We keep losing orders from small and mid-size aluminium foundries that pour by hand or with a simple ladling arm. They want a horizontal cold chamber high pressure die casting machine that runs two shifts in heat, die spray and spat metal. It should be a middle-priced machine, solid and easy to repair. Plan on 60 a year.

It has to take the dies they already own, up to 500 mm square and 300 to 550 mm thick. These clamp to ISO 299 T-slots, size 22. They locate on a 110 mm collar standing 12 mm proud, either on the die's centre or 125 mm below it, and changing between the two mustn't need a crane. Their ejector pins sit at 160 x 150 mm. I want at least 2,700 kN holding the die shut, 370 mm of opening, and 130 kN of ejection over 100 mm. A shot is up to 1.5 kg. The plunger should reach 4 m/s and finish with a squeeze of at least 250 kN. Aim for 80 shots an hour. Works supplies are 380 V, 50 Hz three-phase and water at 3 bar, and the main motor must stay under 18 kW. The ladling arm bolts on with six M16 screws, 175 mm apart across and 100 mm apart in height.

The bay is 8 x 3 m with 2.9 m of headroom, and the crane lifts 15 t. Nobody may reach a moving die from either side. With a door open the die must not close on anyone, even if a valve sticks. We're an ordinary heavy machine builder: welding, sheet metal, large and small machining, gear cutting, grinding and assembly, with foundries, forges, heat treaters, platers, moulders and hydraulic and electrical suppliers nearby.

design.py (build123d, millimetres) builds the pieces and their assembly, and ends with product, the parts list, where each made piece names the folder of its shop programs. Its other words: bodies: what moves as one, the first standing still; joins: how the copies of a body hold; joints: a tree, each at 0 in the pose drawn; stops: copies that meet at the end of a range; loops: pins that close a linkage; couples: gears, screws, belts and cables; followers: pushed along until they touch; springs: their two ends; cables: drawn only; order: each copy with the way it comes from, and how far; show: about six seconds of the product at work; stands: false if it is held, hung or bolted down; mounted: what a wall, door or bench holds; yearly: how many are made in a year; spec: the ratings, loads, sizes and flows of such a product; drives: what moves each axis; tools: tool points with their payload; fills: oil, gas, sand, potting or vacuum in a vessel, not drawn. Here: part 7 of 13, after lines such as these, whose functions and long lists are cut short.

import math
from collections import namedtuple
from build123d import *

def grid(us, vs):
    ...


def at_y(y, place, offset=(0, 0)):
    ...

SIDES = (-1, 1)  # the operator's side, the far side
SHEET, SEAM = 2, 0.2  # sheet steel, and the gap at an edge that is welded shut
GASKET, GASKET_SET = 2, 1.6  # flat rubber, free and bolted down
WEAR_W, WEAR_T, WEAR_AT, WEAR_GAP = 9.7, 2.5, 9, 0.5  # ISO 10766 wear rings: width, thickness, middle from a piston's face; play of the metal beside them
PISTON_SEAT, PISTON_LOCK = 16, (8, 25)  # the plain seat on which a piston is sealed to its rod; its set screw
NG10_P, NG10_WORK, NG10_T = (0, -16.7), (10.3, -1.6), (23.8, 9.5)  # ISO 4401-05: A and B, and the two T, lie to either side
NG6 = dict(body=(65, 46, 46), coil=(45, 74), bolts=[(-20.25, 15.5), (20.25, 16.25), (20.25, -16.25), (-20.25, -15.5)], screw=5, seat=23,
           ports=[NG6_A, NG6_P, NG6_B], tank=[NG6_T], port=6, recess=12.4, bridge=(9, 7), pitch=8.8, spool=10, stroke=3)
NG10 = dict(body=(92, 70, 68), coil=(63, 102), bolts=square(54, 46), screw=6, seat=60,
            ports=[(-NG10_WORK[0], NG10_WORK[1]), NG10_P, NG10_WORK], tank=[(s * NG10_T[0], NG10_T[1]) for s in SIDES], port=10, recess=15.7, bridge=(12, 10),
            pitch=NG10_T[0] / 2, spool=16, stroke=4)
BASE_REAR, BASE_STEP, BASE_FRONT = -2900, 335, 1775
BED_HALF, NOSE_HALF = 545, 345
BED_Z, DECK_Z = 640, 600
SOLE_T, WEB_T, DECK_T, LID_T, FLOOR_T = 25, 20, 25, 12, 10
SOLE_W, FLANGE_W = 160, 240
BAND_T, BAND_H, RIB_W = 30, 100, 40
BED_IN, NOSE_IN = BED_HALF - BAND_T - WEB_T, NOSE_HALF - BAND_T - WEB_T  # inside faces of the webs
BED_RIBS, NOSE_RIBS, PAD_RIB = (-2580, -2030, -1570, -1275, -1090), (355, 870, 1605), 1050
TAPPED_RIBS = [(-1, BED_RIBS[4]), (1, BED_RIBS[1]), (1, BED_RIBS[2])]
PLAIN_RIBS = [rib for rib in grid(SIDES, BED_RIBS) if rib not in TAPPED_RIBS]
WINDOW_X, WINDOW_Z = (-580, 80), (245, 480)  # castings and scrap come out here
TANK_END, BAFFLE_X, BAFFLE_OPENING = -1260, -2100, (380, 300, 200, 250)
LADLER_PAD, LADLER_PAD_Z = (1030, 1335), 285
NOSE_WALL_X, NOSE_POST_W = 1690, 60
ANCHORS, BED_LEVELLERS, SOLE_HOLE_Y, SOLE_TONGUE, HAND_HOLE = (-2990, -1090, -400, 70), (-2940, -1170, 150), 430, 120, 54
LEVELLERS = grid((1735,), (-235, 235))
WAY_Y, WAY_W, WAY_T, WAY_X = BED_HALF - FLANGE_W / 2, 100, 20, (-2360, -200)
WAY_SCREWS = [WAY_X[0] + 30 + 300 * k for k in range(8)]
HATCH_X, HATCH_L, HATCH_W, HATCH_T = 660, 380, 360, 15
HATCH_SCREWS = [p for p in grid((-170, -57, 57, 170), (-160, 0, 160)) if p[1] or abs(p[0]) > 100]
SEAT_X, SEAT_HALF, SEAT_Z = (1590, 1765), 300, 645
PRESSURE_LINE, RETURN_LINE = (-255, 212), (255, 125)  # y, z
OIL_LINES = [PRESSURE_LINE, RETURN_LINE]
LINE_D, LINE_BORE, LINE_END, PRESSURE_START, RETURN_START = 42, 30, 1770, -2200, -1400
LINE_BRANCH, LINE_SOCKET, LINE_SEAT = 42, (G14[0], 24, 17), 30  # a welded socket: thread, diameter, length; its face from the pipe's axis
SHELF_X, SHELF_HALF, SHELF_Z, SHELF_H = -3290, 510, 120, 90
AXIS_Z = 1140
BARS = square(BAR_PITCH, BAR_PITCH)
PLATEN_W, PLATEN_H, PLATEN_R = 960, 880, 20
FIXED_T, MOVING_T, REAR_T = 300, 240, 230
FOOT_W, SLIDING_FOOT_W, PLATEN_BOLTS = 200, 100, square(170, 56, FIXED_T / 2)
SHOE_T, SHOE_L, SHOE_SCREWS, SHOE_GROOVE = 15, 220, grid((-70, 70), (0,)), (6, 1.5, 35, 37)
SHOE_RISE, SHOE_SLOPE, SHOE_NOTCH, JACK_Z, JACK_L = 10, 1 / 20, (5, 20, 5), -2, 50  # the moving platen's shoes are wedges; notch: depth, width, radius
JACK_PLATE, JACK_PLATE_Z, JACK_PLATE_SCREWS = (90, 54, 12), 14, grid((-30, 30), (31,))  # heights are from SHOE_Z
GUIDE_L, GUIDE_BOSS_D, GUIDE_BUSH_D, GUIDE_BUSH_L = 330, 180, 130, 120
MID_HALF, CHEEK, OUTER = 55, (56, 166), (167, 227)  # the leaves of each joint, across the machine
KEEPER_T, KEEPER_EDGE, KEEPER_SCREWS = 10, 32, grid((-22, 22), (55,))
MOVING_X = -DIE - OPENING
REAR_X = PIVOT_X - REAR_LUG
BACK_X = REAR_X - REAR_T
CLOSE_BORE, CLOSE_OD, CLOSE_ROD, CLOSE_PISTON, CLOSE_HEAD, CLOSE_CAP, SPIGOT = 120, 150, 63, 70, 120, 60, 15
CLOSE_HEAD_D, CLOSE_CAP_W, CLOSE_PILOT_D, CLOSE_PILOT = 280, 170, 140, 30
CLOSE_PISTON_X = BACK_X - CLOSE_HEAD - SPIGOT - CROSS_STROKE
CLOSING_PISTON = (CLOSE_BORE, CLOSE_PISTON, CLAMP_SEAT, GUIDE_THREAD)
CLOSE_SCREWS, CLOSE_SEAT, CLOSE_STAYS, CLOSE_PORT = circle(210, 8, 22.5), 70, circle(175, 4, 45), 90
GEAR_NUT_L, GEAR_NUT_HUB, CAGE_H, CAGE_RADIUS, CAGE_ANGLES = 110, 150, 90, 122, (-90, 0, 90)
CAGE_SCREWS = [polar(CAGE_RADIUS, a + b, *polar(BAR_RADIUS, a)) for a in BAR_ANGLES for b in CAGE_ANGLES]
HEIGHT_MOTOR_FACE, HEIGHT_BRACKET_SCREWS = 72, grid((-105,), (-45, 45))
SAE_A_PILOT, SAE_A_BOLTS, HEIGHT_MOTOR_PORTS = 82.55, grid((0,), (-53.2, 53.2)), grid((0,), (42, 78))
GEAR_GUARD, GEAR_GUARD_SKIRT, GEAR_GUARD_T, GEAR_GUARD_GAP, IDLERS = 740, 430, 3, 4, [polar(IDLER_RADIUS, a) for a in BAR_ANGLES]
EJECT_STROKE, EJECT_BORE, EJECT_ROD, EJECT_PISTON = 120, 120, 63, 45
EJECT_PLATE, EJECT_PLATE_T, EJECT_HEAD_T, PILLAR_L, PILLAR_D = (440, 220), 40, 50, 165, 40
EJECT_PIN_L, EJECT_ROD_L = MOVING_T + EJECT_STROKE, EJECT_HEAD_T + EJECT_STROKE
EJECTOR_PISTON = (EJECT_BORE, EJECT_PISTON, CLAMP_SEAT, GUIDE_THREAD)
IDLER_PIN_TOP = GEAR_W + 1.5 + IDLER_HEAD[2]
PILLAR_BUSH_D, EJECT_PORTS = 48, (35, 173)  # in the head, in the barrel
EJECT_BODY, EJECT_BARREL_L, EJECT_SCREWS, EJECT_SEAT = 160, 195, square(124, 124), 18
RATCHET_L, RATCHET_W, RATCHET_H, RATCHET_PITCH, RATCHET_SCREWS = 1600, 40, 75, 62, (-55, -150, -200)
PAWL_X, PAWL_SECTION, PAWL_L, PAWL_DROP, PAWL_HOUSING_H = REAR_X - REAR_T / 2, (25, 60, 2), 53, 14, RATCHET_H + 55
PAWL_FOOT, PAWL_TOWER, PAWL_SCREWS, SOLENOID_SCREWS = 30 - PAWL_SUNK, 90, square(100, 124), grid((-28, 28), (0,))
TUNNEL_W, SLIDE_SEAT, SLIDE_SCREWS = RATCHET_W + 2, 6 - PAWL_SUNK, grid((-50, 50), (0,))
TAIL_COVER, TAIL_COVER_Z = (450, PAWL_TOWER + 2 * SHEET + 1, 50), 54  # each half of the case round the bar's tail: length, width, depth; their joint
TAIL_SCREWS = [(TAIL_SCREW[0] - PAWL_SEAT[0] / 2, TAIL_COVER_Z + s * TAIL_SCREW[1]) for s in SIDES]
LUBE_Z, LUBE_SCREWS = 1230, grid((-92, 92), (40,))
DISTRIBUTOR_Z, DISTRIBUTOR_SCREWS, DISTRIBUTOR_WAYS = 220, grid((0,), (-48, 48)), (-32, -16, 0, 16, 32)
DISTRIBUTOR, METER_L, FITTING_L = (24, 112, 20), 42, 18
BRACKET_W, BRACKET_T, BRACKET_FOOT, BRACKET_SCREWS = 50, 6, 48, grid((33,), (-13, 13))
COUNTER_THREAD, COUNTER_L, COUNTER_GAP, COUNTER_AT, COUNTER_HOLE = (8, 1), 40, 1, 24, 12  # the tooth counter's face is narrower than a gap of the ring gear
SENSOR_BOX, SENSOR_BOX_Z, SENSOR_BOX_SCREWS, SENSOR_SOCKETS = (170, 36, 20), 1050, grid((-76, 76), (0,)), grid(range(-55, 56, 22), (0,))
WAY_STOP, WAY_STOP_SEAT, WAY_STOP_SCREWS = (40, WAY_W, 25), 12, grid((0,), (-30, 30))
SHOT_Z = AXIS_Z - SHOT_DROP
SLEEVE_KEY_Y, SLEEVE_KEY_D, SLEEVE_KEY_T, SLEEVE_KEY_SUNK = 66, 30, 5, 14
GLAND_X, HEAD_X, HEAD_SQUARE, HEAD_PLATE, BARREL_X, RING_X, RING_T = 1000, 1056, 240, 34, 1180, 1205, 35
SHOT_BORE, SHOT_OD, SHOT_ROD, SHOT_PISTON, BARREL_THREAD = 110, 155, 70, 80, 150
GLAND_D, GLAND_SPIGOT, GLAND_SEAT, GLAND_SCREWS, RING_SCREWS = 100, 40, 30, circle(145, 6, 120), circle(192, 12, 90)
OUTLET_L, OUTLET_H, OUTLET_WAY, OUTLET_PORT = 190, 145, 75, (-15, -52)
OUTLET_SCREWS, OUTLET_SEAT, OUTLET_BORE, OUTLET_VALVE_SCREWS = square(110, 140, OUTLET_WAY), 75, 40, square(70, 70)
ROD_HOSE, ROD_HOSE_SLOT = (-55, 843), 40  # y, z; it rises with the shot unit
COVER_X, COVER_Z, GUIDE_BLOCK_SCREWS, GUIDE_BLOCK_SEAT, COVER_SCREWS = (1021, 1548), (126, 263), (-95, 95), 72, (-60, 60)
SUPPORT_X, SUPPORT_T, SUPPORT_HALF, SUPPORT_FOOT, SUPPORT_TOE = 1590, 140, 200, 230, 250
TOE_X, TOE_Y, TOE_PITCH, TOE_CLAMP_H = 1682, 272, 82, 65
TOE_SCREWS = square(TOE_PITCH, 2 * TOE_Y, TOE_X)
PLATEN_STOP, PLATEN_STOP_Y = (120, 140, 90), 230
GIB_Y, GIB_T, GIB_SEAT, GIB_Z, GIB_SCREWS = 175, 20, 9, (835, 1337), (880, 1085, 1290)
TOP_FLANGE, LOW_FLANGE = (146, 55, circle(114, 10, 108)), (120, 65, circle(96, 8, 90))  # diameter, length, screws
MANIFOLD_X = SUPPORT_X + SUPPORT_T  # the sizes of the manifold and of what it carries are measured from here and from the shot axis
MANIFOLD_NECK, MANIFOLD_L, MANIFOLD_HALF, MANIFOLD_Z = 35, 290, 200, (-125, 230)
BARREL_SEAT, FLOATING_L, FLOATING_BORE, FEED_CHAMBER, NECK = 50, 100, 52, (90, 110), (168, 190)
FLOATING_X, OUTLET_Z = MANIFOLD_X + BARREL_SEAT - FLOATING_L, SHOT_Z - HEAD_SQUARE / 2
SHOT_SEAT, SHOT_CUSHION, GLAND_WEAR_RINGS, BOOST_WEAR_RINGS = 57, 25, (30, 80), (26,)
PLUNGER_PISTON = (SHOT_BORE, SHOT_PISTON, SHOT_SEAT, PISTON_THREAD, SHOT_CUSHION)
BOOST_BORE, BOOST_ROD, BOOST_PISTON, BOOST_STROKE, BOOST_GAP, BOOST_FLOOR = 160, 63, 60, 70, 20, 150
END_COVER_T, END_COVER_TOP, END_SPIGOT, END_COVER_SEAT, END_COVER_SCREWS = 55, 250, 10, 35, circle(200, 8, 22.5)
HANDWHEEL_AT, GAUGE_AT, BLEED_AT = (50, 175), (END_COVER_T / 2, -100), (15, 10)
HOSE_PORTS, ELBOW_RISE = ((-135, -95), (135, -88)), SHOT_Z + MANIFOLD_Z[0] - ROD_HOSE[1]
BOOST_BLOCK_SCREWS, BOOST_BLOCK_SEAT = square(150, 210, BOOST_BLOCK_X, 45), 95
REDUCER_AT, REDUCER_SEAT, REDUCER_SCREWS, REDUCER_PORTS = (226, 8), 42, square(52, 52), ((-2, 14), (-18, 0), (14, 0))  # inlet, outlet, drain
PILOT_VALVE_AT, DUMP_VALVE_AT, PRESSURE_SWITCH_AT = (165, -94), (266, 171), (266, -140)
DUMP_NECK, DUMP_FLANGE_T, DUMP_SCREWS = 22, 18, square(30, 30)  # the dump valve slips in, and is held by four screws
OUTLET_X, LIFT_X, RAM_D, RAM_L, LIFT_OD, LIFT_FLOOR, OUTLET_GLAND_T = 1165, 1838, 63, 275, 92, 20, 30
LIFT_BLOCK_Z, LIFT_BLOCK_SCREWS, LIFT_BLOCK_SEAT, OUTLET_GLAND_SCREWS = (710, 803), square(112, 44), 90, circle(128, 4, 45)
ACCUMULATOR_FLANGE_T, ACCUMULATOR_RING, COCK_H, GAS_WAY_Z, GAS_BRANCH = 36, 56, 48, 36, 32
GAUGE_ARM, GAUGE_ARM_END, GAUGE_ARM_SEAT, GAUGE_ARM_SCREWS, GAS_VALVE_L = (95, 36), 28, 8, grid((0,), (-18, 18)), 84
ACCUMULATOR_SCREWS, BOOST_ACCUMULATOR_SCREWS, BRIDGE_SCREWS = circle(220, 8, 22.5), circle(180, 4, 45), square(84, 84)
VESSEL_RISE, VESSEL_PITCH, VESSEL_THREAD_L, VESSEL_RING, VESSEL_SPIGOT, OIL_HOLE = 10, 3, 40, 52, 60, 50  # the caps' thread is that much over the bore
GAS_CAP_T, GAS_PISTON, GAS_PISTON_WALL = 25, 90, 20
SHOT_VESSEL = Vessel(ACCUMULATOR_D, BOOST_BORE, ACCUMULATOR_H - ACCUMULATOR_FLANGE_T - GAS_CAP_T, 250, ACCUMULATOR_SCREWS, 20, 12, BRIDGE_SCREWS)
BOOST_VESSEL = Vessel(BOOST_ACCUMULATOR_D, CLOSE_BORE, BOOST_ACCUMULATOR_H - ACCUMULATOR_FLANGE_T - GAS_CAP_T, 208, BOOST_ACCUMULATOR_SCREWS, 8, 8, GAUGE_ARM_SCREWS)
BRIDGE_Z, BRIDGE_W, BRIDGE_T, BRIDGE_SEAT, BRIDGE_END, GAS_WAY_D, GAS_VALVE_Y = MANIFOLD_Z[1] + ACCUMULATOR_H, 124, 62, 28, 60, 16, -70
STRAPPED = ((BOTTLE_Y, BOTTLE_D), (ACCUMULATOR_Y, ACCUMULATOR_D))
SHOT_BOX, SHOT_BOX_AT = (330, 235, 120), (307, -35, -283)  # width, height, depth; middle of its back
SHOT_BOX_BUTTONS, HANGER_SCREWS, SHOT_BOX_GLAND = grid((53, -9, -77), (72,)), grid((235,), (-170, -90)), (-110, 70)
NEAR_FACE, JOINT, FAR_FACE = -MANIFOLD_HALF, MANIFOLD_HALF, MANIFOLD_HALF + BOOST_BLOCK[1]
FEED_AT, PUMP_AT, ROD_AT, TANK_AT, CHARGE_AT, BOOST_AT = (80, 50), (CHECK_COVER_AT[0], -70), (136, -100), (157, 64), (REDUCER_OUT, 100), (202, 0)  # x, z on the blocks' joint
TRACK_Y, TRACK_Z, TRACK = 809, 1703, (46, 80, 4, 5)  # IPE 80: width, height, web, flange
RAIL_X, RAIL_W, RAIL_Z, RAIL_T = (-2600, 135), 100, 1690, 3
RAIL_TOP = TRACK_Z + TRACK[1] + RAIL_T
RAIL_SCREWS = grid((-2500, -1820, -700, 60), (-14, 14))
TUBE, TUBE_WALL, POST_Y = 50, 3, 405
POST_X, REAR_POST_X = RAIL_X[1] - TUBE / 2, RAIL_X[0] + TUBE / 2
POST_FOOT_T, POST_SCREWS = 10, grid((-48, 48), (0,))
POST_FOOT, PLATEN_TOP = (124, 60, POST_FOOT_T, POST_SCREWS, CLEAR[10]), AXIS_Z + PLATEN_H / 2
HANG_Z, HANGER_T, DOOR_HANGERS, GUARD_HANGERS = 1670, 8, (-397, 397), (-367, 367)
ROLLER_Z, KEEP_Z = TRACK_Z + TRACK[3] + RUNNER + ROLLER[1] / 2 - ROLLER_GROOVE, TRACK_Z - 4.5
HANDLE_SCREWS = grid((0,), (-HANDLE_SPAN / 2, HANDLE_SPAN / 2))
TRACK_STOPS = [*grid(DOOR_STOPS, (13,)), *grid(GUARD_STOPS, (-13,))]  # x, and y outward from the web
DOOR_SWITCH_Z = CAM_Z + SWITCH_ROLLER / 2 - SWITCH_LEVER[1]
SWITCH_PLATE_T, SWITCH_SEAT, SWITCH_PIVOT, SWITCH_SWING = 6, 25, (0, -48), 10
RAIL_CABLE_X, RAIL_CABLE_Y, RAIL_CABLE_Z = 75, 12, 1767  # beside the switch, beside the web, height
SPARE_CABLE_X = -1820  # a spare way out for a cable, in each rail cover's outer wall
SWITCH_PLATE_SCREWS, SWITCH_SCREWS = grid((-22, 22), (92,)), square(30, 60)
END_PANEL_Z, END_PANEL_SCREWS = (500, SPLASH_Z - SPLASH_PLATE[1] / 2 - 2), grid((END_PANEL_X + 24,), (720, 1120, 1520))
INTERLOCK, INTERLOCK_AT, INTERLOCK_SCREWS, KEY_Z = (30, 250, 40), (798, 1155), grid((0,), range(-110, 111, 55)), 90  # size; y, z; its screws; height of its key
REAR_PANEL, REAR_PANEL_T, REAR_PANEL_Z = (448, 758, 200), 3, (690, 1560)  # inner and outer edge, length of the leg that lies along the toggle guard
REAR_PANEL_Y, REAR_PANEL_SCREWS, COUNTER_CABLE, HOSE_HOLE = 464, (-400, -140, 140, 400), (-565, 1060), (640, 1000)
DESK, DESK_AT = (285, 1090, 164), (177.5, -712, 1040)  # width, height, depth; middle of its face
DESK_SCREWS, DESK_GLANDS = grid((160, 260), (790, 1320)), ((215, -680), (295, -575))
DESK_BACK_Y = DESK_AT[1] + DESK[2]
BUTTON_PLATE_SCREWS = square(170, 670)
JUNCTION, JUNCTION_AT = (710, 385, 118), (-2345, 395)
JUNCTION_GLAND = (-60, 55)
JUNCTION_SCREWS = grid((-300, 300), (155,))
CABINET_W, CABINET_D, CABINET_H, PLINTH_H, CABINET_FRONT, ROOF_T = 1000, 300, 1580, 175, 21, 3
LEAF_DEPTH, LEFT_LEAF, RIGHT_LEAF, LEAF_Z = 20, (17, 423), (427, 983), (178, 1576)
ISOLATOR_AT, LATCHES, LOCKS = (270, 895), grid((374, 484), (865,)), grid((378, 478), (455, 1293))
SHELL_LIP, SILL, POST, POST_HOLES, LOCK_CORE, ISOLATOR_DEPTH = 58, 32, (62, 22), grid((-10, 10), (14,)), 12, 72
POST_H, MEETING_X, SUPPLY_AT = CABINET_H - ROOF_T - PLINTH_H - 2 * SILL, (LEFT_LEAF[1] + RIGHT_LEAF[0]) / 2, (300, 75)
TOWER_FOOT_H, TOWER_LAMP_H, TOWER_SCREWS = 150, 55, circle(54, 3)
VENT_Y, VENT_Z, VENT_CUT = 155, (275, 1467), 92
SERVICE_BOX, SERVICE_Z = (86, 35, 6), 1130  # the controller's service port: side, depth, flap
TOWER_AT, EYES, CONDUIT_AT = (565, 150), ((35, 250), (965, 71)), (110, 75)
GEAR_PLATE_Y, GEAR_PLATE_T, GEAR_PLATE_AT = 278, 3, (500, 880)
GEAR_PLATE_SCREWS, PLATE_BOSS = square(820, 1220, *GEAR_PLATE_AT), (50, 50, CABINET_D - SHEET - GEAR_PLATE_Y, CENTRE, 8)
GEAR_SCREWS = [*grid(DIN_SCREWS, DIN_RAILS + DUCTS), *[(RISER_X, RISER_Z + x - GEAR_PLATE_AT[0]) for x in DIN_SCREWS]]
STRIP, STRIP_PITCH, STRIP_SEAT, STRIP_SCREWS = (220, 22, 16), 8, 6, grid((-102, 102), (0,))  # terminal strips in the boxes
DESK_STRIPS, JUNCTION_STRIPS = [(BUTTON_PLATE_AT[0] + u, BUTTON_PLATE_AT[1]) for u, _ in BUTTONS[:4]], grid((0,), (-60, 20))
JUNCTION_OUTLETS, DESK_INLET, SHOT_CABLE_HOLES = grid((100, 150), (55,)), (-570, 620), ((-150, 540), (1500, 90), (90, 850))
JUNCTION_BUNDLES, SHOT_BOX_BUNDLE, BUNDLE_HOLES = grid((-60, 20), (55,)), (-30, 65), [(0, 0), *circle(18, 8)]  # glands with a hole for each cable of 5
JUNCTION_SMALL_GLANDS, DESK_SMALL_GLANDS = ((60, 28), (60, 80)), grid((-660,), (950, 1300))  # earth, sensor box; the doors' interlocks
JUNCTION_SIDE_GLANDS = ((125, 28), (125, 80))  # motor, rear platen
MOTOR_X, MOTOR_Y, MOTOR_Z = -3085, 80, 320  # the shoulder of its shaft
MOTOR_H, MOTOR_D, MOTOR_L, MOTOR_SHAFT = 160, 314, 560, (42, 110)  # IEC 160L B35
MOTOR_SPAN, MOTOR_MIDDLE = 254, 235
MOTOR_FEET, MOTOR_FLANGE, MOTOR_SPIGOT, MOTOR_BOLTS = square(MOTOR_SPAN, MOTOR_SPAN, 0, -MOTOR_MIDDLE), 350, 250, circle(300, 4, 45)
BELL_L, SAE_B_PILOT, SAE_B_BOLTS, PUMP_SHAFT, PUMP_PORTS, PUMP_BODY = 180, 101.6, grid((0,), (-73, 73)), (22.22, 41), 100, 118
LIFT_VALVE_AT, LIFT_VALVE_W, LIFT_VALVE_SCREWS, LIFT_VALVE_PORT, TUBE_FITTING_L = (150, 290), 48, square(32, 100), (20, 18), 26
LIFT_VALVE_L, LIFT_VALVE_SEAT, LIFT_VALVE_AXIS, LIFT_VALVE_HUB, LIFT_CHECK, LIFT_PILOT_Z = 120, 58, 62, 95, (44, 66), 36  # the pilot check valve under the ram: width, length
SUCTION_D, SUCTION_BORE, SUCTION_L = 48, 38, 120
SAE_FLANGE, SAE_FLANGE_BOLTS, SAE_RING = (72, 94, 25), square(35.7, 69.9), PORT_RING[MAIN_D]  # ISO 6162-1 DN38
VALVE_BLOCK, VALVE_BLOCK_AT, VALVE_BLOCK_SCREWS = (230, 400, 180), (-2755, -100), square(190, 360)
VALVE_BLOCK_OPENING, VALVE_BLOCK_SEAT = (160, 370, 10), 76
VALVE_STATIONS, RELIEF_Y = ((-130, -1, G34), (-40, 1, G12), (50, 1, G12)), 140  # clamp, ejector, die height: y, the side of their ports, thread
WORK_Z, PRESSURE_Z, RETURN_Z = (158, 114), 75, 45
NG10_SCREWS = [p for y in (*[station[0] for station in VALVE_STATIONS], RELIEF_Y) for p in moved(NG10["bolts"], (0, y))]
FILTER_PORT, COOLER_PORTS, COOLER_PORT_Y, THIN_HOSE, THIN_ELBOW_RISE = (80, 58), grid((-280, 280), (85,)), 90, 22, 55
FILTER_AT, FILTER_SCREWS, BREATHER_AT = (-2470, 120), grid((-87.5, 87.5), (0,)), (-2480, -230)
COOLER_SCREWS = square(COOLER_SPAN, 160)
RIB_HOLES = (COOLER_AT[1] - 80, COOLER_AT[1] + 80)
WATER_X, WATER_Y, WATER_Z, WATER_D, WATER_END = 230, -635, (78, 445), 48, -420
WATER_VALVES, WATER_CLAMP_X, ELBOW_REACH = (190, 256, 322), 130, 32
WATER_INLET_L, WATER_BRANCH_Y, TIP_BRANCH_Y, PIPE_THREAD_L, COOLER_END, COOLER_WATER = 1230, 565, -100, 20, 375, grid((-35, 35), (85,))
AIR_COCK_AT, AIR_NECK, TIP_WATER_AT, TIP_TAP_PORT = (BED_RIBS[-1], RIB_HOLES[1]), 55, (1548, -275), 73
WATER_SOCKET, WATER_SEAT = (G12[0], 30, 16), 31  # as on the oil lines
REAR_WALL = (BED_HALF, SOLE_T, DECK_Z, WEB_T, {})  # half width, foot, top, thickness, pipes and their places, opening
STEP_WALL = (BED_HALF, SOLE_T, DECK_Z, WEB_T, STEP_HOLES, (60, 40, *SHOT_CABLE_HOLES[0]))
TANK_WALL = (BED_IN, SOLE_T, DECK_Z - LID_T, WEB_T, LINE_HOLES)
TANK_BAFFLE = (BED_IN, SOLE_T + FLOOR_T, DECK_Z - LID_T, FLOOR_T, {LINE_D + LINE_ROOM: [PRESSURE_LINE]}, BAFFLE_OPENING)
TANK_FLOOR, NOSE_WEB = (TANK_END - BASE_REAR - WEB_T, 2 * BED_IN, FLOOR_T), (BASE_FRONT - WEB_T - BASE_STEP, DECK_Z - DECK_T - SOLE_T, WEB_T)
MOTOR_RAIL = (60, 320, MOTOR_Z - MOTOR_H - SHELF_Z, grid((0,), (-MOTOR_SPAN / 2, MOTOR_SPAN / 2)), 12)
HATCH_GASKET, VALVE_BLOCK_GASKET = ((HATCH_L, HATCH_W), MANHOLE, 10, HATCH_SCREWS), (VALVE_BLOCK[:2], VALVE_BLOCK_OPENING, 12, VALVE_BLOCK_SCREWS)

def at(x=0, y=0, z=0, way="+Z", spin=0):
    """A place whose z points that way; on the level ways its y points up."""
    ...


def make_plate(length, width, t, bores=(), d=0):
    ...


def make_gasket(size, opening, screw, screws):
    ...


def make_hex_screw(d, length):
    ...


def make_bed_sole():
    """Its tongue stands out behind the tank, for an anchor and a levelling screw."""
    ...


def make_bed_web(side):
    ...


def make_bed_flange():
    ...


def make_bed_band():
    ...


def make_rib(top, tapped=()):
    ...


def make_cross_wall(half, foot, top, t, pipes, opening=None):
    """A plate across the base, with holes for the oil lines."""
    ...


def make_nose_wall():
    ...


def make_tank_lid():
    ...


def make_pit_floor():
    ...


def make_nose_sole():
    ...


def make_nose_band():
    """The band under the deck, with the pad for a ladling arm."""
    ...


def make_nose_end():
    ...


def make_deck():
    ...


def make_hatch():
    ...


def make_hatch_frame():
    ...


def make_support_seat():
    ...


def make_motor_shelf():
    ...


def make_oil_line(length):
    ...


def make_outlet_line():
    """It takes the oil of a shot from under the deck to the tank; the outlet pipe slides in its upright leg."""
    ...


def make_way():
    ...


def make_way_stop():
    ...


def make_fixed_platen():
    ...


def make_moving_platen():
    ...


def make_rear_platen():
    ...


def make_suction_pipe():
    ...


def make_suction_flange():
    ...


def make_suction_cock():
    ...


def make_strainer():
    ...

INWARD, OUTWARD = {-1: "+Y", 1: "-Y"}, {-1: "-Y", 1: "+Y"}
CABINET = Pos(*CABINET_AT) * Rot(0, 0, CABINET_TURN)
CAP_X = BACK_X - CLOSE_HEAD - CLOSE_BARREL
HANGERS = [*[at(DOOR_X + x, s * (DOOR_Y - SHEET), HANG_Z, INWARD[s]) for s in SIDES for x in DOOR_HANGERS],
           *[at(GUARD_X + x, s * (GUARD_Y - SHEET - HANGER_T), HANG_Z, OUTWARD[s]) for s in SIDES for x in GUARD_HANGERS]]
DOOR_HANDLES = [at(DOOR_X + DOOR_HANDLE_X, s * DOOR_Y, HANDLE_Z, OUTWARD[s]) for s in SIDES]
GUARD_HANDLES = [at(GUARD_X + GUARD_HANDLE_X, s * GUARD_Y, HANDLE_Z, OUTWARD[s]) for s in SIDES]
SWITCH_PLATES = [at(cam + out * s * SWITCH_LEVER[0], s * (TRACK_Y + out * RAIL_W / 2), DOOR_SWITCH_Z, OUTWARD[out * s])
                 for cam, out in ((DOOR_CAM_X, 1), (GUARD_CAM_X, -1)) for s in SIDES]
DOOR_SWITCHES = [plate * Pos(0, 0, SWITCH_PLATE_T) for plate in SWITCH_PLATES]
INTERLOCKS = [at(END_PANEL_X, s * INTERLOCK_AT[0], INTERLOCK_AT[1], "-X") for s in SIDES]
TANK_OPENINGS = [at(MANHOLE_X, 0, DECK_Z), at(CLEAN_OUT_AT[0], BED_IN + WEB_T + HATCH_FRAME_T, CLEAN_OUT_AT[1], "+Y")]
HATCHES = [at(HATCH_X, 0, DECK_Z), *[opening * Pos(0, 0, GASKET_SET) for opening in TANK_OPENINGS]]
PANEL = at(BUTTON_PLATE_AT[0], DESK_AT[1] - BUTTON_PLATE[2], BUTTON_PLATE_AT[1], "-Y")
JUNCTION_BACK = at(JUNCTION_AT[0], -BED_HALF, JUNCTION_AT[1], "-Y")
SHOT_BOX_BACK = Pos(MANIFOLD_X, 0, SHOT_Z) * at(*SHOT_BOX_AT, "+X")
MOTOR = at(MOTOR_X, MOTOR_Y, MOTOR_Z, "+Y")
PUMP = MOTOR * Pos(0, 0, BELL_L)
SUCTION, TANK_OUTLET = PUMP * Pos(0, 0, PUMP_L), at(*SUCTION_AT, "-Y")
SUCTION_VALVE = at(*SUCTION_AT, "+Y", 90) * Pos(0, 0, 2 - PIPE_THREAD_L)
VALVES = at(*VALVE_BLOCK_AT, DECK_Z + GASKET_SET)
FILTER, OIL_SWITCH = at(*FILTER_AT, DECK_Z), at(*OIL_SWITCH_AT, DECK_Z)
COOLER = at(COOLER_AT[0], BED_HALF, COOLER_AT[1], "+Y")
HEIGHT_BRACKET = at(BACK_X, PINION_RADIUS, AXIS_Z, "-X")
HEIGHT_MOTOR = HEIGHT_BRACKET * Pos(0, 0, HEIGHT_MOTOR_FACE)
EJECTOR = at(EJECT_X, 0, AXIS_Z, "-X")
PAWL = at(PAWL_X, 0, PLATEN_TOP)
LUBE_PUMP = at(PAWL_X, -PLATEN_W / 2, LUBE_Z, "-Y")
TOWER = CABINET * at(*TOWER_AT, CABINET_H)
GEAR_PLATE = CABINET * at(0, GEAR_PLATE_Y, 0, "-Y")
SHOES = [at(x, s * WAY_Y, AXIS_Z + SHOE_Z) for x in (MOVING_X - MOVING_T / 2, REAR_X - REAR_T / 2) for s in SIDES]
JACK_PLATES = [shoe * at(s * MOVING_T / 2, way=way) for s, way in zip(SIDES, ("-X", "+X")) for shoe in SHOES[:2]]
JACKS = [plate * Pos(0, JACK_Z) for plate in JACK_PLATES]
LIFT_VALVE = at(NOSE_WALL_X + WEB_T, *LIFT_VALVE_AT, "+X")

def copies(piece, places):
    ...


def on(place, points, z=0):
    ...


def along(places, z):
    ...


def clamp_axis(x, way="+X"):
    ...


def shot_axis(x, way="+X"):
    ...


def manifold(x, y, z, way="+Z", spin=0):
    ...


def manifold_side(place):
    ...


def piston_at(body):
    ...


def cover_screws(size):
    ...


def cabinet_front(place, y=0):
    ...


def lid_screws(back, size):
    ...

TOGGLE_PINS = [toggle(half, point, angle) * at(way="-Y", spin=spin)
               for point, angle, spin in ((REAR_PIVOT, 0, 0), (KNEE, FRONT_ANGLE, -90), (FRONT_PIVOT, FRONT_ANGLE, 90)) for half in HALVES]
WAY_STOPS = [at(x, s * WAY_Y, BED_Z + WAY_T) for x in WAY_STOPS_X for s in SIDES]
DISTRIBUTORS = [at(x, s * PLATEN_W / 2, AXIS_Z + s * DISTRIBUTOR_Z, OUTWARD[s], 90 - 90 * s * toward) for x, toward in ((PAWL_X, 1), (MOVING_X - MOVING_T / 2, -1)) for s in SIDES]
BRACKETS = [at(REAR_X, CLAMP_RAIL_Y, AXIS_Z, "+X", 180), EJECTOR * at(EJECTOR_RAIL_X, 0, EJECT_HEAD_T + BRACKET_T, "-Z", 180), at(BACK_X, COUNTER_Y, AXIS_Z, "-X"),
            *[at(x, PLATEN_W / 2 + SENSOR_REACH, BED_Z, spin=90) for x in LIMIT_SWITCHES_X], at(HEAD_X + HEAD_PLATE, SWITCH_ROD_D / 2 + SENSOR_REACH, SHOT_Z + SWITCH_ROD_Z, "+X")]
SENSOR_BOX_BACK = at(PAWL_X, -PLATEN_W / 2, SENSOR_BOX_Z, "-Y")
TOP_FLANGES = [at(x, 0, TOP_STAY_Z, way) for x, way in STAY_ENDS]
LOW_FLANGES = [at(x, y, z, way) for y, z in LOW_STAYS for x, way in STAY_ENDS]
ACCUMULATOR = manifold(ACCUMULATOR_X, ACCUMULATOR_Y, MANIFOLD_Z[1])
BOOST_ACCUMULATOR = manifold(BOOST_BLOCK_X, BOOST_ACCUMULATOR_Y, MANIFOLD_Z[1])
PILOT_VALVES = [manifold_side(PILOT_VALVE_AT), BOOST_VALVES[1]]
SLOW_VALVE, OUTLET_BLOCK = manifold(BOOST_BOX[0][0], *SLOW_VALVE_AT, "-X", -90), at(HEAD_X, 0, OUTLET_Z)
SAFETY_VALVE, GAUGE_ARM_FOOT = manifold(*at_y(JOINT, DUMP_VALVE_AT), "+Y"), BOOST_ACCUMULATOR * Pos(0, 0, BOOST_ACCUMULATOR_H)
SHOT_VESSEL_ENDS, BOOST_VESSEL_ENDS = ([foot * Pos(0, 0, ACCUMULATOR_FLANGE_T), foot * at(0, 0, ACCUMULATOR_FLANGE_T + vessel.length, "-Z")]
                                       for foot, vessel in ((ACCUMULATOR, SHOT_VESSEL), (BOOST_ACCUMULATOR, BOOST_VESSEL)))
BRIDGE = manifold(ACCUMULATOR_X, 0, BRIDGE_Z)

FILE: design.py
LARGE_HOSE_ENDS = [*[manifold(MANIFOLD_L, y, z, "+X") for y, z in HOSE_PORTS],
                   *[at(LINE_END, y, z, "+X") for y, z in (PRESSURE_LINE, RETURN_LINE)], VALVES * at(way="-Z"), at(PRESSURE_START, *PRESSURE_LINE, "-X")]
LIFT_CHECK_VALVE, LIFT_LEVER = at(LIFT_X, 0, SHOT_Z + MANIFOLD_Z[0] - RAM_L - LIFT_FLOOR, "-Z"), LIFT_VALVE * at(0, LIFT_VALVE_HUB, LIFT_VALVE_AXIS, "+Y", -90)
TUBE_FITTINGS = [*[at(LINE_END - LINE_BRANCH, y, z + LINE_SEAT) for y, z in OIL_LINES],
                 *[LIFT_VALVE * at(s * LIFT_VALVE_W / 2, *LIFT_VALVE_PORT, way) for s, way in zip(SIDES, ("-X", "+X"))],
                 LIFT_VALVE * at(0, -LIFT_VALVE_L / 2, LIFT_VALVE_AXIS, "-Y"), LIFT_VALVE * at(-LIFT_VALVE_W / 2, LIFT_VALVE_PORT[0], LIFT_VALVE_AXIS, "-X"),
                 LIFT_CHECK_VALVE * Pos(0, 0, LIFT_CHECK[1]), LIFT_CHECK_VALVE * at(0, -LIFT_CHECK[0] / 2, LIFT_PILOT_Z, "-Y")]
WORK_PORTS = [VALVES * at(side * VALVE_BLOCK[0] / 2, y + NG10_WORK[1], z, "+X" if side > 0 else "-X") for y, side, _ in VALVE_STATIONS for z in WORK_Z]
SMALL_HOSE_ENDS = [*WORK_PORTS[:2], VALVES * at(-VALVE_BLOCK[0] / 2, RELIEF_Y + NG10_P[1], PRESSURE_Z, "-X"), VALVES * at(NG10_T[0], VALVE_BLOCK[1] / 2, RETURN_Z, "+Y"),
                   FILTER * at(0, *FILTER_PORT, "+Y"), OUTLET_BLOCK * at(OUTLET_L, *OUTLET_PORT, "+X"),
                   PUMP * at(PUMP_BODY / 2, 0, PUMP_PORTS, "+X")]

HOSE_ELBOWS = [manifold(ROD_AT[0], ROD_HOSE[0], MANIFOLD_Z[0], "-Z", 180), at(CAP_X - CLOSE_CAP / 2, -CLOSE_CAP_W / 2, AXIS_Z, "-Y", 170),
               at(BACK_X - CLOSE_PORT, 3 - CLOSE_HEAD_D / 2, AXIS_Z, "-Y", 180), COOLER * at(*at_y(COOLER_PORT_Y, COOLER_PORTS[1]), "+Y", 180),
               COOLER * at(*at_y(COOLER_PORT_Y, COOLER_PORTS[0]), "+Y", 180)]
THIN_HOSE_ENDS = [EJECTOR * at(-EJECT_PLATE[0] / 2, 0, EJECT_PORTS[0], "-X"), EJECTOR * at(-EJECT_BODY / 2, 0, EJECT_HEAD_T + EJECT_PORTS[1], "-X")]
THIN_ELBOWS = [*[port * Rot(0, 0, 45) for port in WORK_PORTS[2:]], *[HEIGHT_MOTOR * at(-58, y, z, "-X", 30) for y, z in HEIGHT_MOTOR_PORTS]]
CONDUIT_GLANDS = [CABINET * at(0, *CONDUIT_AT, "-X"), JUNCTION_BACK * at(-JUNCTION[0] / 2, *JUNCTION_GLAND, "-X"), CABINET * at(*at_y(CABINET_D, SUPPLY_AT), "+Y")]
CABLE_GLANDS = [*[at(x, y, DESK_AT[2] - DESK[1] / 2, "-Z") for x, y in DESK_GLANDS], SHOT_BOX_BACK * at(SHOT_BOX_GLAND[0], -SHOT_BOX[1] / 2, SHOT_BOX_GLAND[1], "-Y"),
                at(DESK_AT[0] - DESK[0] / 2, *DESK_INLET, "-X"), *[JUNCTION_BACK * at(x, JUNCTION[1] / 2, z, "+Y") for x, z in JUNCTION_OUTLETS],
                *[JUNCTION_BACK * at(s * JUNCTION[0] / 2, *p, way) for s, p, way in zip(SIDES, JUNCTION_SIDE_GLANDS, ("-X", "+X"))]]
BUNDLE_GLANDS = [*[JUNCTION_BACK * at(x, JUNCTION[1] / 2, z, "+Y") for x, z in JUNCTION_BUNDLES], SHOT_BOX_BACK * at(*at_y(-SHOT_BOX[1] / 2, SHOT_BOX_BUNDLE), "-Y")]
VALVE_CABLES, SWITCH_CABLES, SHOT_CABLES = (on(gland, BUNDLE_HOLES) for gland in BUNDLE_GLANDS)
SMALL_GLANDS = [*[JUNCTION_BACK * at(s * JUNCTION[0] / 2, *p, way) for s, p, way in zip(SIDES, JUNCTION_SMALL_GLANDS, ("-X", "+X"))],
                *[at(DESK_AT[0] - DESK[0] / 2, *p, "-X") for p in DESK_SMALL_GLANDS]]
STRIPS = [*[at(x, DESK_BACK_Y - 3, z, "-Y", -90) for x, z in DESK_STRIPS], *on(JUNCTION_BACK, JUNCTION_STRIPS, SHEET), SHOT_BOX_BACK * Pos(0, 0, SHEET)]
EARTH_STUDS = [CABINET * Pos(110, 80, PLINTH_H), *[CABINET * at(x, SHEET, 620, "+Y") for x in (70, CABINET_W - 70)], at(70, DESK_BACK_Y - 3, 880, "-Y"),
               JUNCTION_BACK * Pos(-200, -120, SHEET), SHOT_BOX_BACK * Pos(100, -70, SHEET), at(-2660, -BED_IN - WEB_T, 440, "-Y")]
GROMMETS = [*[plate * Pos(RAIL_CABLE_X, RAIL_CABLE_Z - DOOR_SWITCH_Z) for plate in SWITCH_PLATES],
            *[at(REAR_POST_X + TUBE / 2, s * TRACK_Y + wall * RAIL_CABLE_Y, RAIL_CABLE_Z, "+X") for s, wall in grid(SIDES, SIDES)],
            at(BACK_X - REAR_PANEL_T, *COUNTER_CABLE, "-X"), *[at(SPARE_CABLE_X, s * (TRACK_Y + RAIL_W / 2), RAIL_CABLE_Z, OUTWARD[s]) for s in SIDES],
            at(BACK_X - COUNTER_AT, -GEAR_GUARD / 2, AXIS_Z, "-Y")]
SERVICE_PORT = CABINET * at(0, VENT_Y, SERVICE_Z, "-X")
LEAVES = [CABINET * at(sum(leaf) / 2, 0, sum(LEAF_Z) / 2, "+Y") for leaf in (LEFT_LEAF, RIGHT_LEAF)]
CABINET_LOCKS = [cabinet_front(place) * Rot(0, 0, 180 * (place[0] > MEETING_X)) for place in LOCKS]
CABINET_POST = CABINET * at(MEETING_X, CABINET_FRONT, PLINTH_H + SILL + POST_H / 2, "+Y")
CABINET_POST_SCREWS = [CABINET_POST * at(u, s * (POST_H / 2 - SHEET), v, INWARD[s]) for s in SIDES for u, v in POST_HOLES]
WATER_TAPS = [at(WATER_X - WATER_SEAT, WATER_Y, z, "-X") for z in WATER_VALVES]
AIR_COCK = at(AIR_COCK_AT[0], -BED_HALF, AIR_COCK_AT[1], "-Y")
WATER_LEVERS, AIR_LEVER = [tap * at(15, 0, 32, "+X", 90) for tap in WATER_TAPS], AIR_COCK * at(15, 0, AIR_NECK + 32, "+X", -90)
DUMP_VALVE, BLEED_VALVE = manifold_side(DUMP_VALVE_AT), manifold(MANIFOLD_L + BLEED_AT[0], BLEED_AT[1], END_COVER_TOP)
DUMP_KNOB, BLEED_KNOB = DUMP_VALVE * Pos(0, 0, DUMP_FLANGE_T), BLEED_VALVE * at(28, 0, 19, "+X")
GUIDE_MOUTHS = on(clamp_axis(MOVING_X, "-X"), BARS) + on(clamp_axis(MOVING_X - GUIDE_L), BARS)
ROD_MOUTHS = [clamp_axis(BACK_X + CLOSE_PILOT, "-X"), EJECTOR, at(OUTLET_X, 0, DECK_Z + OUTLET_GLAND_T, "-Z"), at(LIFT_X, 0, LIFT_BLOCK_Z[1], "-Z"),
              manifold(BOOST_FLOOR, 0, 0, "-X")]
PISTONS = {"crosshead": (CLOSE_BORE, clamp_axis(CLOSE_PISTON_X, "-X"), CLOSE_PISTON), "ejector": (EJECT_BORE, EJECTOR * Pos(0, 0, EJECT_ROD_L), EJECT_PISTON),
           "plunger": (SHOT_BORE, shot_axis(FLOATING_X - SHOT_PISTON), SHOT_PISTON), "floating piston": (SHOT_BORE, shot_axis(FLOATING_X), FLOATING_L),
           "intensifier": (BOOST_BORE, shot_axis(MANIFOLD_X + BOOST_FLOOR + BOOST_STROKE), BOOST_PISTON),
           "shot accumulator": (SHOT_VESSEL.bore, SHOT_VESSEL_ENDS[0] * Pos(0, 0, VESSEL_SPIGOT), GAS_PISTON),
           "intensifier accumulator": (BOOST_VESSEL.bore, BOOST_VESSEL_ENDS[0] * Pos(0, 0, VESSEL_SPIGOT), GAS_PISTON)}  # by their bodies: bore, first face, length
ROD_SHOULDERS = [piston_at("crosshead"), piston_at("ejector"), piston_at("plunger") * Pos(0, 0, -SHOT_CUSHION)]
PISTON_LOCKS = [piston_at(body) * at(0, piston[3][0] / 2 + PISTON_LOCK[1], piston[1] - WEAR_AT, "+Y")
                for body, piston in (("crosshead", CLOSING_PISTON), ("ejector", EJECTOR_PISTON), ("plunger", PLUNGER_PISTON))]
BARREL_FACES = [EJECTOR * at(0, 0, EJECT_HEAD_T, "-Z"), shot_axis(BARREL_X), shot_axis(MANIFOLD_X + BARREL_SEAT, "-X")]
SHARED_SCREWS = {  # ISO 4762 sizes that serve in more than one place: their places, use by use
    (4, 10): {"Panel screw": lid_screws(SHOT_BOX_BACK, SHOT_BOX) + lid_screws(JUNCTION_BACK, JUNCTION) + on(PANEL, BUTTON_PLATE_SCREWS) + CABINET_POST_SCREWS,
              "Box terminal screw": [p for strip in STRIPS for p in on(strip, STRIP_SCREWS, STRIP_SEAT)],
              "Tower screw": on(TOWER, TOWER_SCREWS, 5)},
    (5, 12): {"Solenoid screw": on(PAWL, SOLENOID_SCREWS, PAWL_HOUSING_H + 3),
              "Stroke cover screw": on(at(HEAD_X, 0, SHOT_Z + COVER_Z[1]), grid((HEAD_PLATE / 2,), COVER_SCREWS)),
              "Interlock screw": [p for switch in INTERLOCKS for p in on(switch * Rot(0, 180, 0), INTERLOCK_SCREWS, SHEET)],
              "Din rail screw": on(GEAR_PLATE, GEAR_SCREWS, GEAR_PLATE_T + 1)},
    (5, 30): {"Door switch screw": [p for switch in DOOR_SWITCHES for p in on(switch, SWITCH_SCREWS, SWITCH_SEAT)],
              "Pilot valve screw": [p for valve in PILOT_VALVES for p in on(valve, NG6["bolts"], NG6["seat"])],
              "Distributor screw": [p for place in DISTRIBUTORS for p in on(place, DISTRIBUTOR_SCREWS, DISTRIBUTOR[2])] + on(SENSOR_BOX_BACK, SENSOR_BOX_SCREWS, SENSOR_BOX[2]),
              "Dump valve screw": on(DUMP_VALVE, DUMP_SCREWS, DUMP_FLANGE_T)},
    (6, 12): {"Rail cover screw": [*[p for s in SIDES for p in on(at(0, s * TRACK_Y, RAIL_TOP), RAIL_SCREWS)],
                                   *[p for plate in SWITCH_PLATES for p in on(plate, SWITCH_PLATE_SCREWS, SWITCH_PLATE_T)]],
              "Handle screw": [p for handle in DOOR_HANDLES + GUARD_HANDLES for p in on(handle * at(way="-Z"), HANDLE_SCREWS, SHEET)],
              "Lube pump screw": on(LUBE_PUMP, LUBE_SCREWS, 4),
              "Ratchet cover screw": [PAWL * at(x, s * TAIL_COVER[1] / 2, z, OUTWARD[s]) for s in SIDES for x, z in TAIL_SCREWS]},
    (6, 70): {"Spool valve screw": on(VALVES, NG10_SCREWS, VALVE_BLOCK[2] + NG10["seat"]) + on(SLOW_VALVE, NG10["bolts"], NG10["seat"]),
              "Lift valve screw": on(LIFT_VALVE, LIFT_VALVE_SCREWS, LIFT_VALVE_SEAT)},
    (8, 16): {"Box screw": on(JUNCTION_BACK, JUNCTION_SCREWS, SHEET) + [manifold(x, y, MANIFOLD_Z[0] - 4, "-Z") for x, y in HANGER_SCREWS],
              "Gear plate screw": on(GEAR_PLATE, GEAR_PLATE_SCREWS, GEAR_PLATE_T),
              "End panel screw": [at(x, s * (PLATEN_W / 2 + SHEET), z, OUTWARD[s]) for s in SIDES for x, z in END_PANEL_SCREWS],
              "Rear panel screw": [at(BACK_X - REAR_PANEL_T, s * REAR_PANEL_Y, AXIS_Z + z, "-X") for s, z in grid(SIDES, REAR_PANEL_SCREWS)],
              "Gear guard screw": on(clamp_axis(BACK_X, "-X"), IDLERS, IDLER_PIN_TOP + GEAR_GUARD_T),
              "Keep screw": [hanger * at(0, KEEP_Z - HANG_Z, 0, "-Z") for hanger in HANGERS],
              "Ratchet slide screw": on(PAWL, SLIDE_SCREWS, SLIDE_SEAT),
              "Shoe screw": [p for shoe in SHOES[2:] for p in on(shoe * at(way="-Z"), SHOE_SCREWS, 5)],
              "Bracket screw": [p for k, bracket in enumerate(BRACKETS) for p in on(bracket * (at(way="-Z") if k == 1 else at(0, 0, BRACKET_T)), BRACKET_SCREWS)],
              "Sleeve key screw": [at(SLEEVE_KEY_SUNK - SLEEVE_KEY_T, SLEEVE_KEY_Y, z, "-X") for z in (SHOT_Z, AXIS_Z)],
              "Gauge arm screw": on(GAUGE_ARM_FOOT, GAUGE_ARM_SCREWS, GAUGE_ARM_SEAT),
              "Track stop screw": [at(x, s * (TRACK_Y + y), TRACK_Z, "-Z") for s in SIDES for x, y in TRACK_STOPS]},
    (10, 30): {"Way screw": on(at(0, 0, BED_Z), grid(WAY_SCREWS, (-WAY_Y, WAY_Y)), WAY_T - 12),
               "Keeper screw": [p for pin in TOGGLE_PINS for p in on(pin, KEEPER_SCREWS, OUTER[1] + KEEPER_T)],
               "Mounting screw": on(FILTER, FILTER_SCREWS, 12) + on(COOLER, COOLER_SCREWS, 8),
               "Hatch screw": [p for hatch in HATCHES for p in on(hatch, HATCH_SCREWS, HATCH_T)],
               "Jack plate screw": [p for plate in JACK_PLATES for p in on(plate, JACK_PLATE_SCREWS, JACK_PLATE[2])],
               "Gib screw": on(at(SUPPORT_X, 0, 0, "-X"), grid((-GIB_Y, GIB_Y), GIB_SCREWS), GIB_SEAT),
               "Post screw": [p for s in SIDES for p in on(at(POST_X, s * POST_Y, PLATEN_TOP), POST_SCREWS, POST_FOOT_T)]},
    (10, 55): {"Cartridge valve screw": cover_screws(25),
               "Reducing valve screw": on(manifold_side(REDUCER_AT), REDUCER_SCREWS, REDUCER_SEAT)},
    (12, 30): {"Height motor screw": on(HEIGHT_MOTOR, SAE_A_BOLTS, 14),
               "Way stop screw": [p for stop in WAY_STOPS for p in on(stop, WAY_STOP_SCREWS, WAY_STOP_SEAT)],
               "Cross tube screw": [at(REAR_POST_X, s * WAY_Y, BED_Z + TUBE_WALL) for s in SIDES],
               "Pump screw": on(PUMP, SAE_B_BOLTS, 14)},
    (12, 50): {"Suction screw": on(SUCTION, SAE_FLANGE_BOLTS, SAE_FLANGE[2]),
               "Motor screw": [MOTOR * at(x, 20 - MOTOR_H, z, "+Y") for x, z in MOTOR_FEET],
               "Jack screw": along(JACKS, JACK_L - (MOVING_T - SHOE_L) / 2 - SHOE_NOTCH[0]),
               "Outlet gland screw": on(at(OUTLET_X, 0, DECK_Z), OUTLET_GLAND_SCREWS, OUTLET_GLAND_T),
               "Gland screw": on(shot_axis(GLAND_X + GLAND_SEAT, "-X"), GLAND_SCREWS),
               "Bridge screw": [p for y, _ in STRAPPED for p in on(BRIDGE * Pos(0, y), BRIDGE_SCREWS, BRIDGE_SEAT)]},
    (12, 90): {"Valve block screw": on(VALVES, VALVE_BLOCK_SCREWS, VALVE_BLOCK_SEAT),
               "Switch guide screw": on(at(HEAD_X, 0, SHOT_Z + HEAD_SQUARE / 2), grid((HEAD_PLATE / 2,), GUIDE_BLOCK_SCREWS), GUIDE_BLOCK_SEAT),
               "Desk screw": on(at(0, DESK_BACK_Y, 0, "-Y"), DESK_SCREWS, 3),
               "Top stay screw": [p for flange in TOP_FLANGES for p in on(flange, TOP_FLANGE[2], TOP_FLANGE[1])],
               "Low stay screw": [p for flange in LOW_FLANGES[::2] + LOW_FLANGES[1::2] for p in on(flange, LOW_FLANGE[2], LOW_FLANGE[1])]},
    (16, 40): {"Outlet valve screw": cover_screws(32),
               "Bell housing screw": on(MOTOR * at(way="-Z"), MOTOR_BOLTS, 15)},
    (16, 60): {"Ejector screw": on(EJECTOR * at(0, 0, EJECT_SEAT, "-Z"), EJECT_SCREWS),
               "Pawl housing screw": on(PAWL, PAWL_SCREWS, PAWL_FOOT),
               "End cover screw": on(manifold(MANIFOLD_L, 0, 0, "+X"), END_COVER_SCREWS, END_COVER_SEAT),
               "Barrel ring screw": on(shot_axis(RING_X), RING_SCREWS, RING_T),
               "Accumulator screw": on(ACCUMULATOR, ACCUMULATOR_SCREWS, ACCUMULATOR_FLANGE_T) + on(BOOST_ACCUMULATOR, BOOST_ACCUMULATOR_SCREWS, ACCUMULATOR_FLANGE_T)},
    (16, 100): {"Closing head screw": on(clamp_axis(BACK_X, "-X"), CLOSE_SCREWS, CLOSE_SEAT),
                "Height bracket screw": on(HEIGHT_BRACKET, HEIGHT_BRACKET_SCREWS, HEIGHT_MOTOR_FACE),
                "Outlet screw": on(OUTLET_BLOCK * at(way="-Z"), OUTLET_SCREWS, OUTLET_SEAT),
                "Ratchet screw": on(at(MOVING_X, 0, PLATEN_TOP), grid(RATCHET_SCREWS, (0,)), RATCHET_H),
                "Toe screw": on(at(0, 0, SEAT_Z), TOE_SCREWS, TOE_CLAMP_H)},
    (16, 120): {"Lift cylinder screw": on(at(MANIFOLD_X, 0, sum(LIFT_BLOCK_Z) / 2, "+X"), LIFT_BLOCK_SCREWS, LIFT_BLOCK_SEAT),
                "Cage screw": on(clamp_axis(BACK_X, "-X"), CAGE_SCREWS, CAGE_H),  # class 12.9: they bear the pull on a die that sticks
                "Intensifier manifold screw": [manifold(x, JOINT + BOOST_BLOCK_SEAT, z, "+Y") for x, z in BOOST_BLOCK_SCREWS]},
}

if __name__ == "__main__":
    assembly = Compound(children=[
        # base
        *copies(make_bed_sole(), [at(0, SOLE_W / 2 - BED_HALF), at(0, BED_HALF - SOLE_W / 2, SOLE_T, "-Z")]),  # Bed sole
        at(0, -BED_IN - WEB_T / 2) * make_bed_web(-1),  # Near bed web-1
        at(0, BED_IN + WEB_T / 2) * make_bed_web(1),  # Far bed web-1
        *copies(make_bed_flange(), [at(0, s * WAY_Y, DECK_Z) for s in SIDES]),  # Bed flange
        *copies(make_bed_band(), [at(0, s * (BED_HALF - BAND_T / 2), DECK_Z) for s in SIDES]),  # Bed band
        *copies(make_rib(DECK_Z - BAND_H), [at(x, s * (BED_HALF - BAND_T / 2)) for s, x in PLAIN_RIBS]),  # Bed rib
        *copies(make_rib(DECK_Z - BAND_H, RIB_HOLES), [at(x, s * (BED_HALF - BAND_T / 2)) for s, x in TAPPED_RIBS]),  # Tapped rib
        at(BASE_REAR) * make_cross_wall(*REAR_WALL),  # Rear wall-1
        at(BASE_STEP - WEB_T) * make_cross_wall(*STEP_WALL),  # Step wall-1
        at(TANK_END) * make_cross_wall(*TANK_WALL),  # Tank wall-1
        at(BAFFLE_X) * make_cross_wall(*TANK_BAFFLE),  # Tank baffle-1
        at((TANK_END + BASE_REAR + WEB_T) / 2, 0, SOLE_T) * make_plate(*TANK_FLOOR),  # Tank floor-1
        at(0, 0, DECK_Z) * make_tank_lid(),  # Tank lid-1
        at(0, 0, WINDOW_Z[0]) * make_pit_floor(),  # Pit floor-1
        at() * make_nose_sole(),  # Nose sole-1
        *copies(make_plate(*NOSE_WEB), [at((BASE_FRONT - WEB_T + BASE_STEP) / 2, s * NOSE_IN, DECK_Z / 2, OUTWARD[s]) for s in SIDES]),  # Nose web
        *copies(make_nose_band(), [at(0, s * (NOSE_HALF - BAND_T / 2)) for s in SIDES]),  # Nose band
        *copies(make_rib(DECK_Z - DECK_T - BAND_H), [at(x, s * (NOSE_HALF - BAND_T / 2)) for s in SIDES for x in NOSE_RIBS]),  # Nose rib
        *copies(make_rib(LADLER_PAD_Z), [at(PAD_RIB, s * (NOSE_HALF - BAND_T / 2)) for s in SIDES]),  # Pad rib
        at(NOSE_WALL_X) * make_nose_wall(),  # Nose wall-1
        at(BASE_FRONT) * make_nose_end(),  # Nose end-1
        at(0, 0, DECK_Z) * make_deck(),  # Deck-1
        at(0, 0, DECK_Z) * make_support_seat(),  # Support seat-1
        *copies(make_plate(*PLATEN_STOP), [at(FIXED_T + PLATEN_STOP[0] / 2, s * PLATEN_STOP_Y, DECK_Z) for s in SIDES]),  # Platen stop
        at(BASE_REAR, 0, SHELF_Z) * make_motor_shelf(),  # Motor shelf-1
        *copies(make_plate(*MOTOR_RAIL), [at(MOTOR_X + s * MOTOR_SPAN / 2, MOTOR_Y - MOTOR_MIDDLE, SHELF_Z) for s in SIDES]),  # Motor rail
        at(LINE_END, *PRESSURE_LINE, "+X") * make_oil_line(LINE_END - PRESSURE_START),  # Pressure line-1
        at(LINE_END, *RETURN_LINE, "+X") * make_oil_line(LINE_END - RETURN_START),  # Return line-1
        at() * make_outlet_line(),  # Outlet line-1
        TANK_OUTLET * make_suction_pipe(),  # Suction pipe-1
        SUCTION_VALVE * make_suction_cock(),  # Suction valve-1
        SUCTION * make_suction_flange(),  # Suction flange-1
        TANK_OUTLET * Pos(0, 0, SUCTION_L - PIPE_THREAD_L + 2) * make_strainer(),  # Strainer-1
        TANK_OPENINGS[1] * make_hatch_frame(),  # Hatch frame-1
        *copies(make_gasket(*HATCH_GASKET), along(TANK_OPENINGS, GASKET_SET / 2)),  # Hatch gasket
        *copies(make_hatch(), HATCHES),  # Hatch
        *copies(make_way(), [at(0, s * WAY_Y, BED_Z) for s in SIDES]),  # Way
        *copies(make_way_stop(), WAY_STOPS),  # Way stop
        *copies(make_hex_screw(24, 60), on(at(), LEVELLERS + grid(BED_LEVELLERS, (-SOLE_HOLE_Y, SOLE_HOLE_Y)), 60)),  # Levelling screw
        # platens and tie bars
        at(0, 0, AXIS_Z) * make_fixed_platen(),  # Fixed platen-1
        *copies(make_hex_screw(24, 80), [p for s in SIDES for p in on(at(0, s * WAY_Y, DECK_Z, "-Z"), PLATEN_BOLTS)]),  # Platen bolt
        at(MOVING_X, 0, AXIS_Z) * make_moving_platen(),  # Moving platen-1
        at(REAR_X, 0, AXIS_Z) * make_rear_platen(),  # Rear platen-1
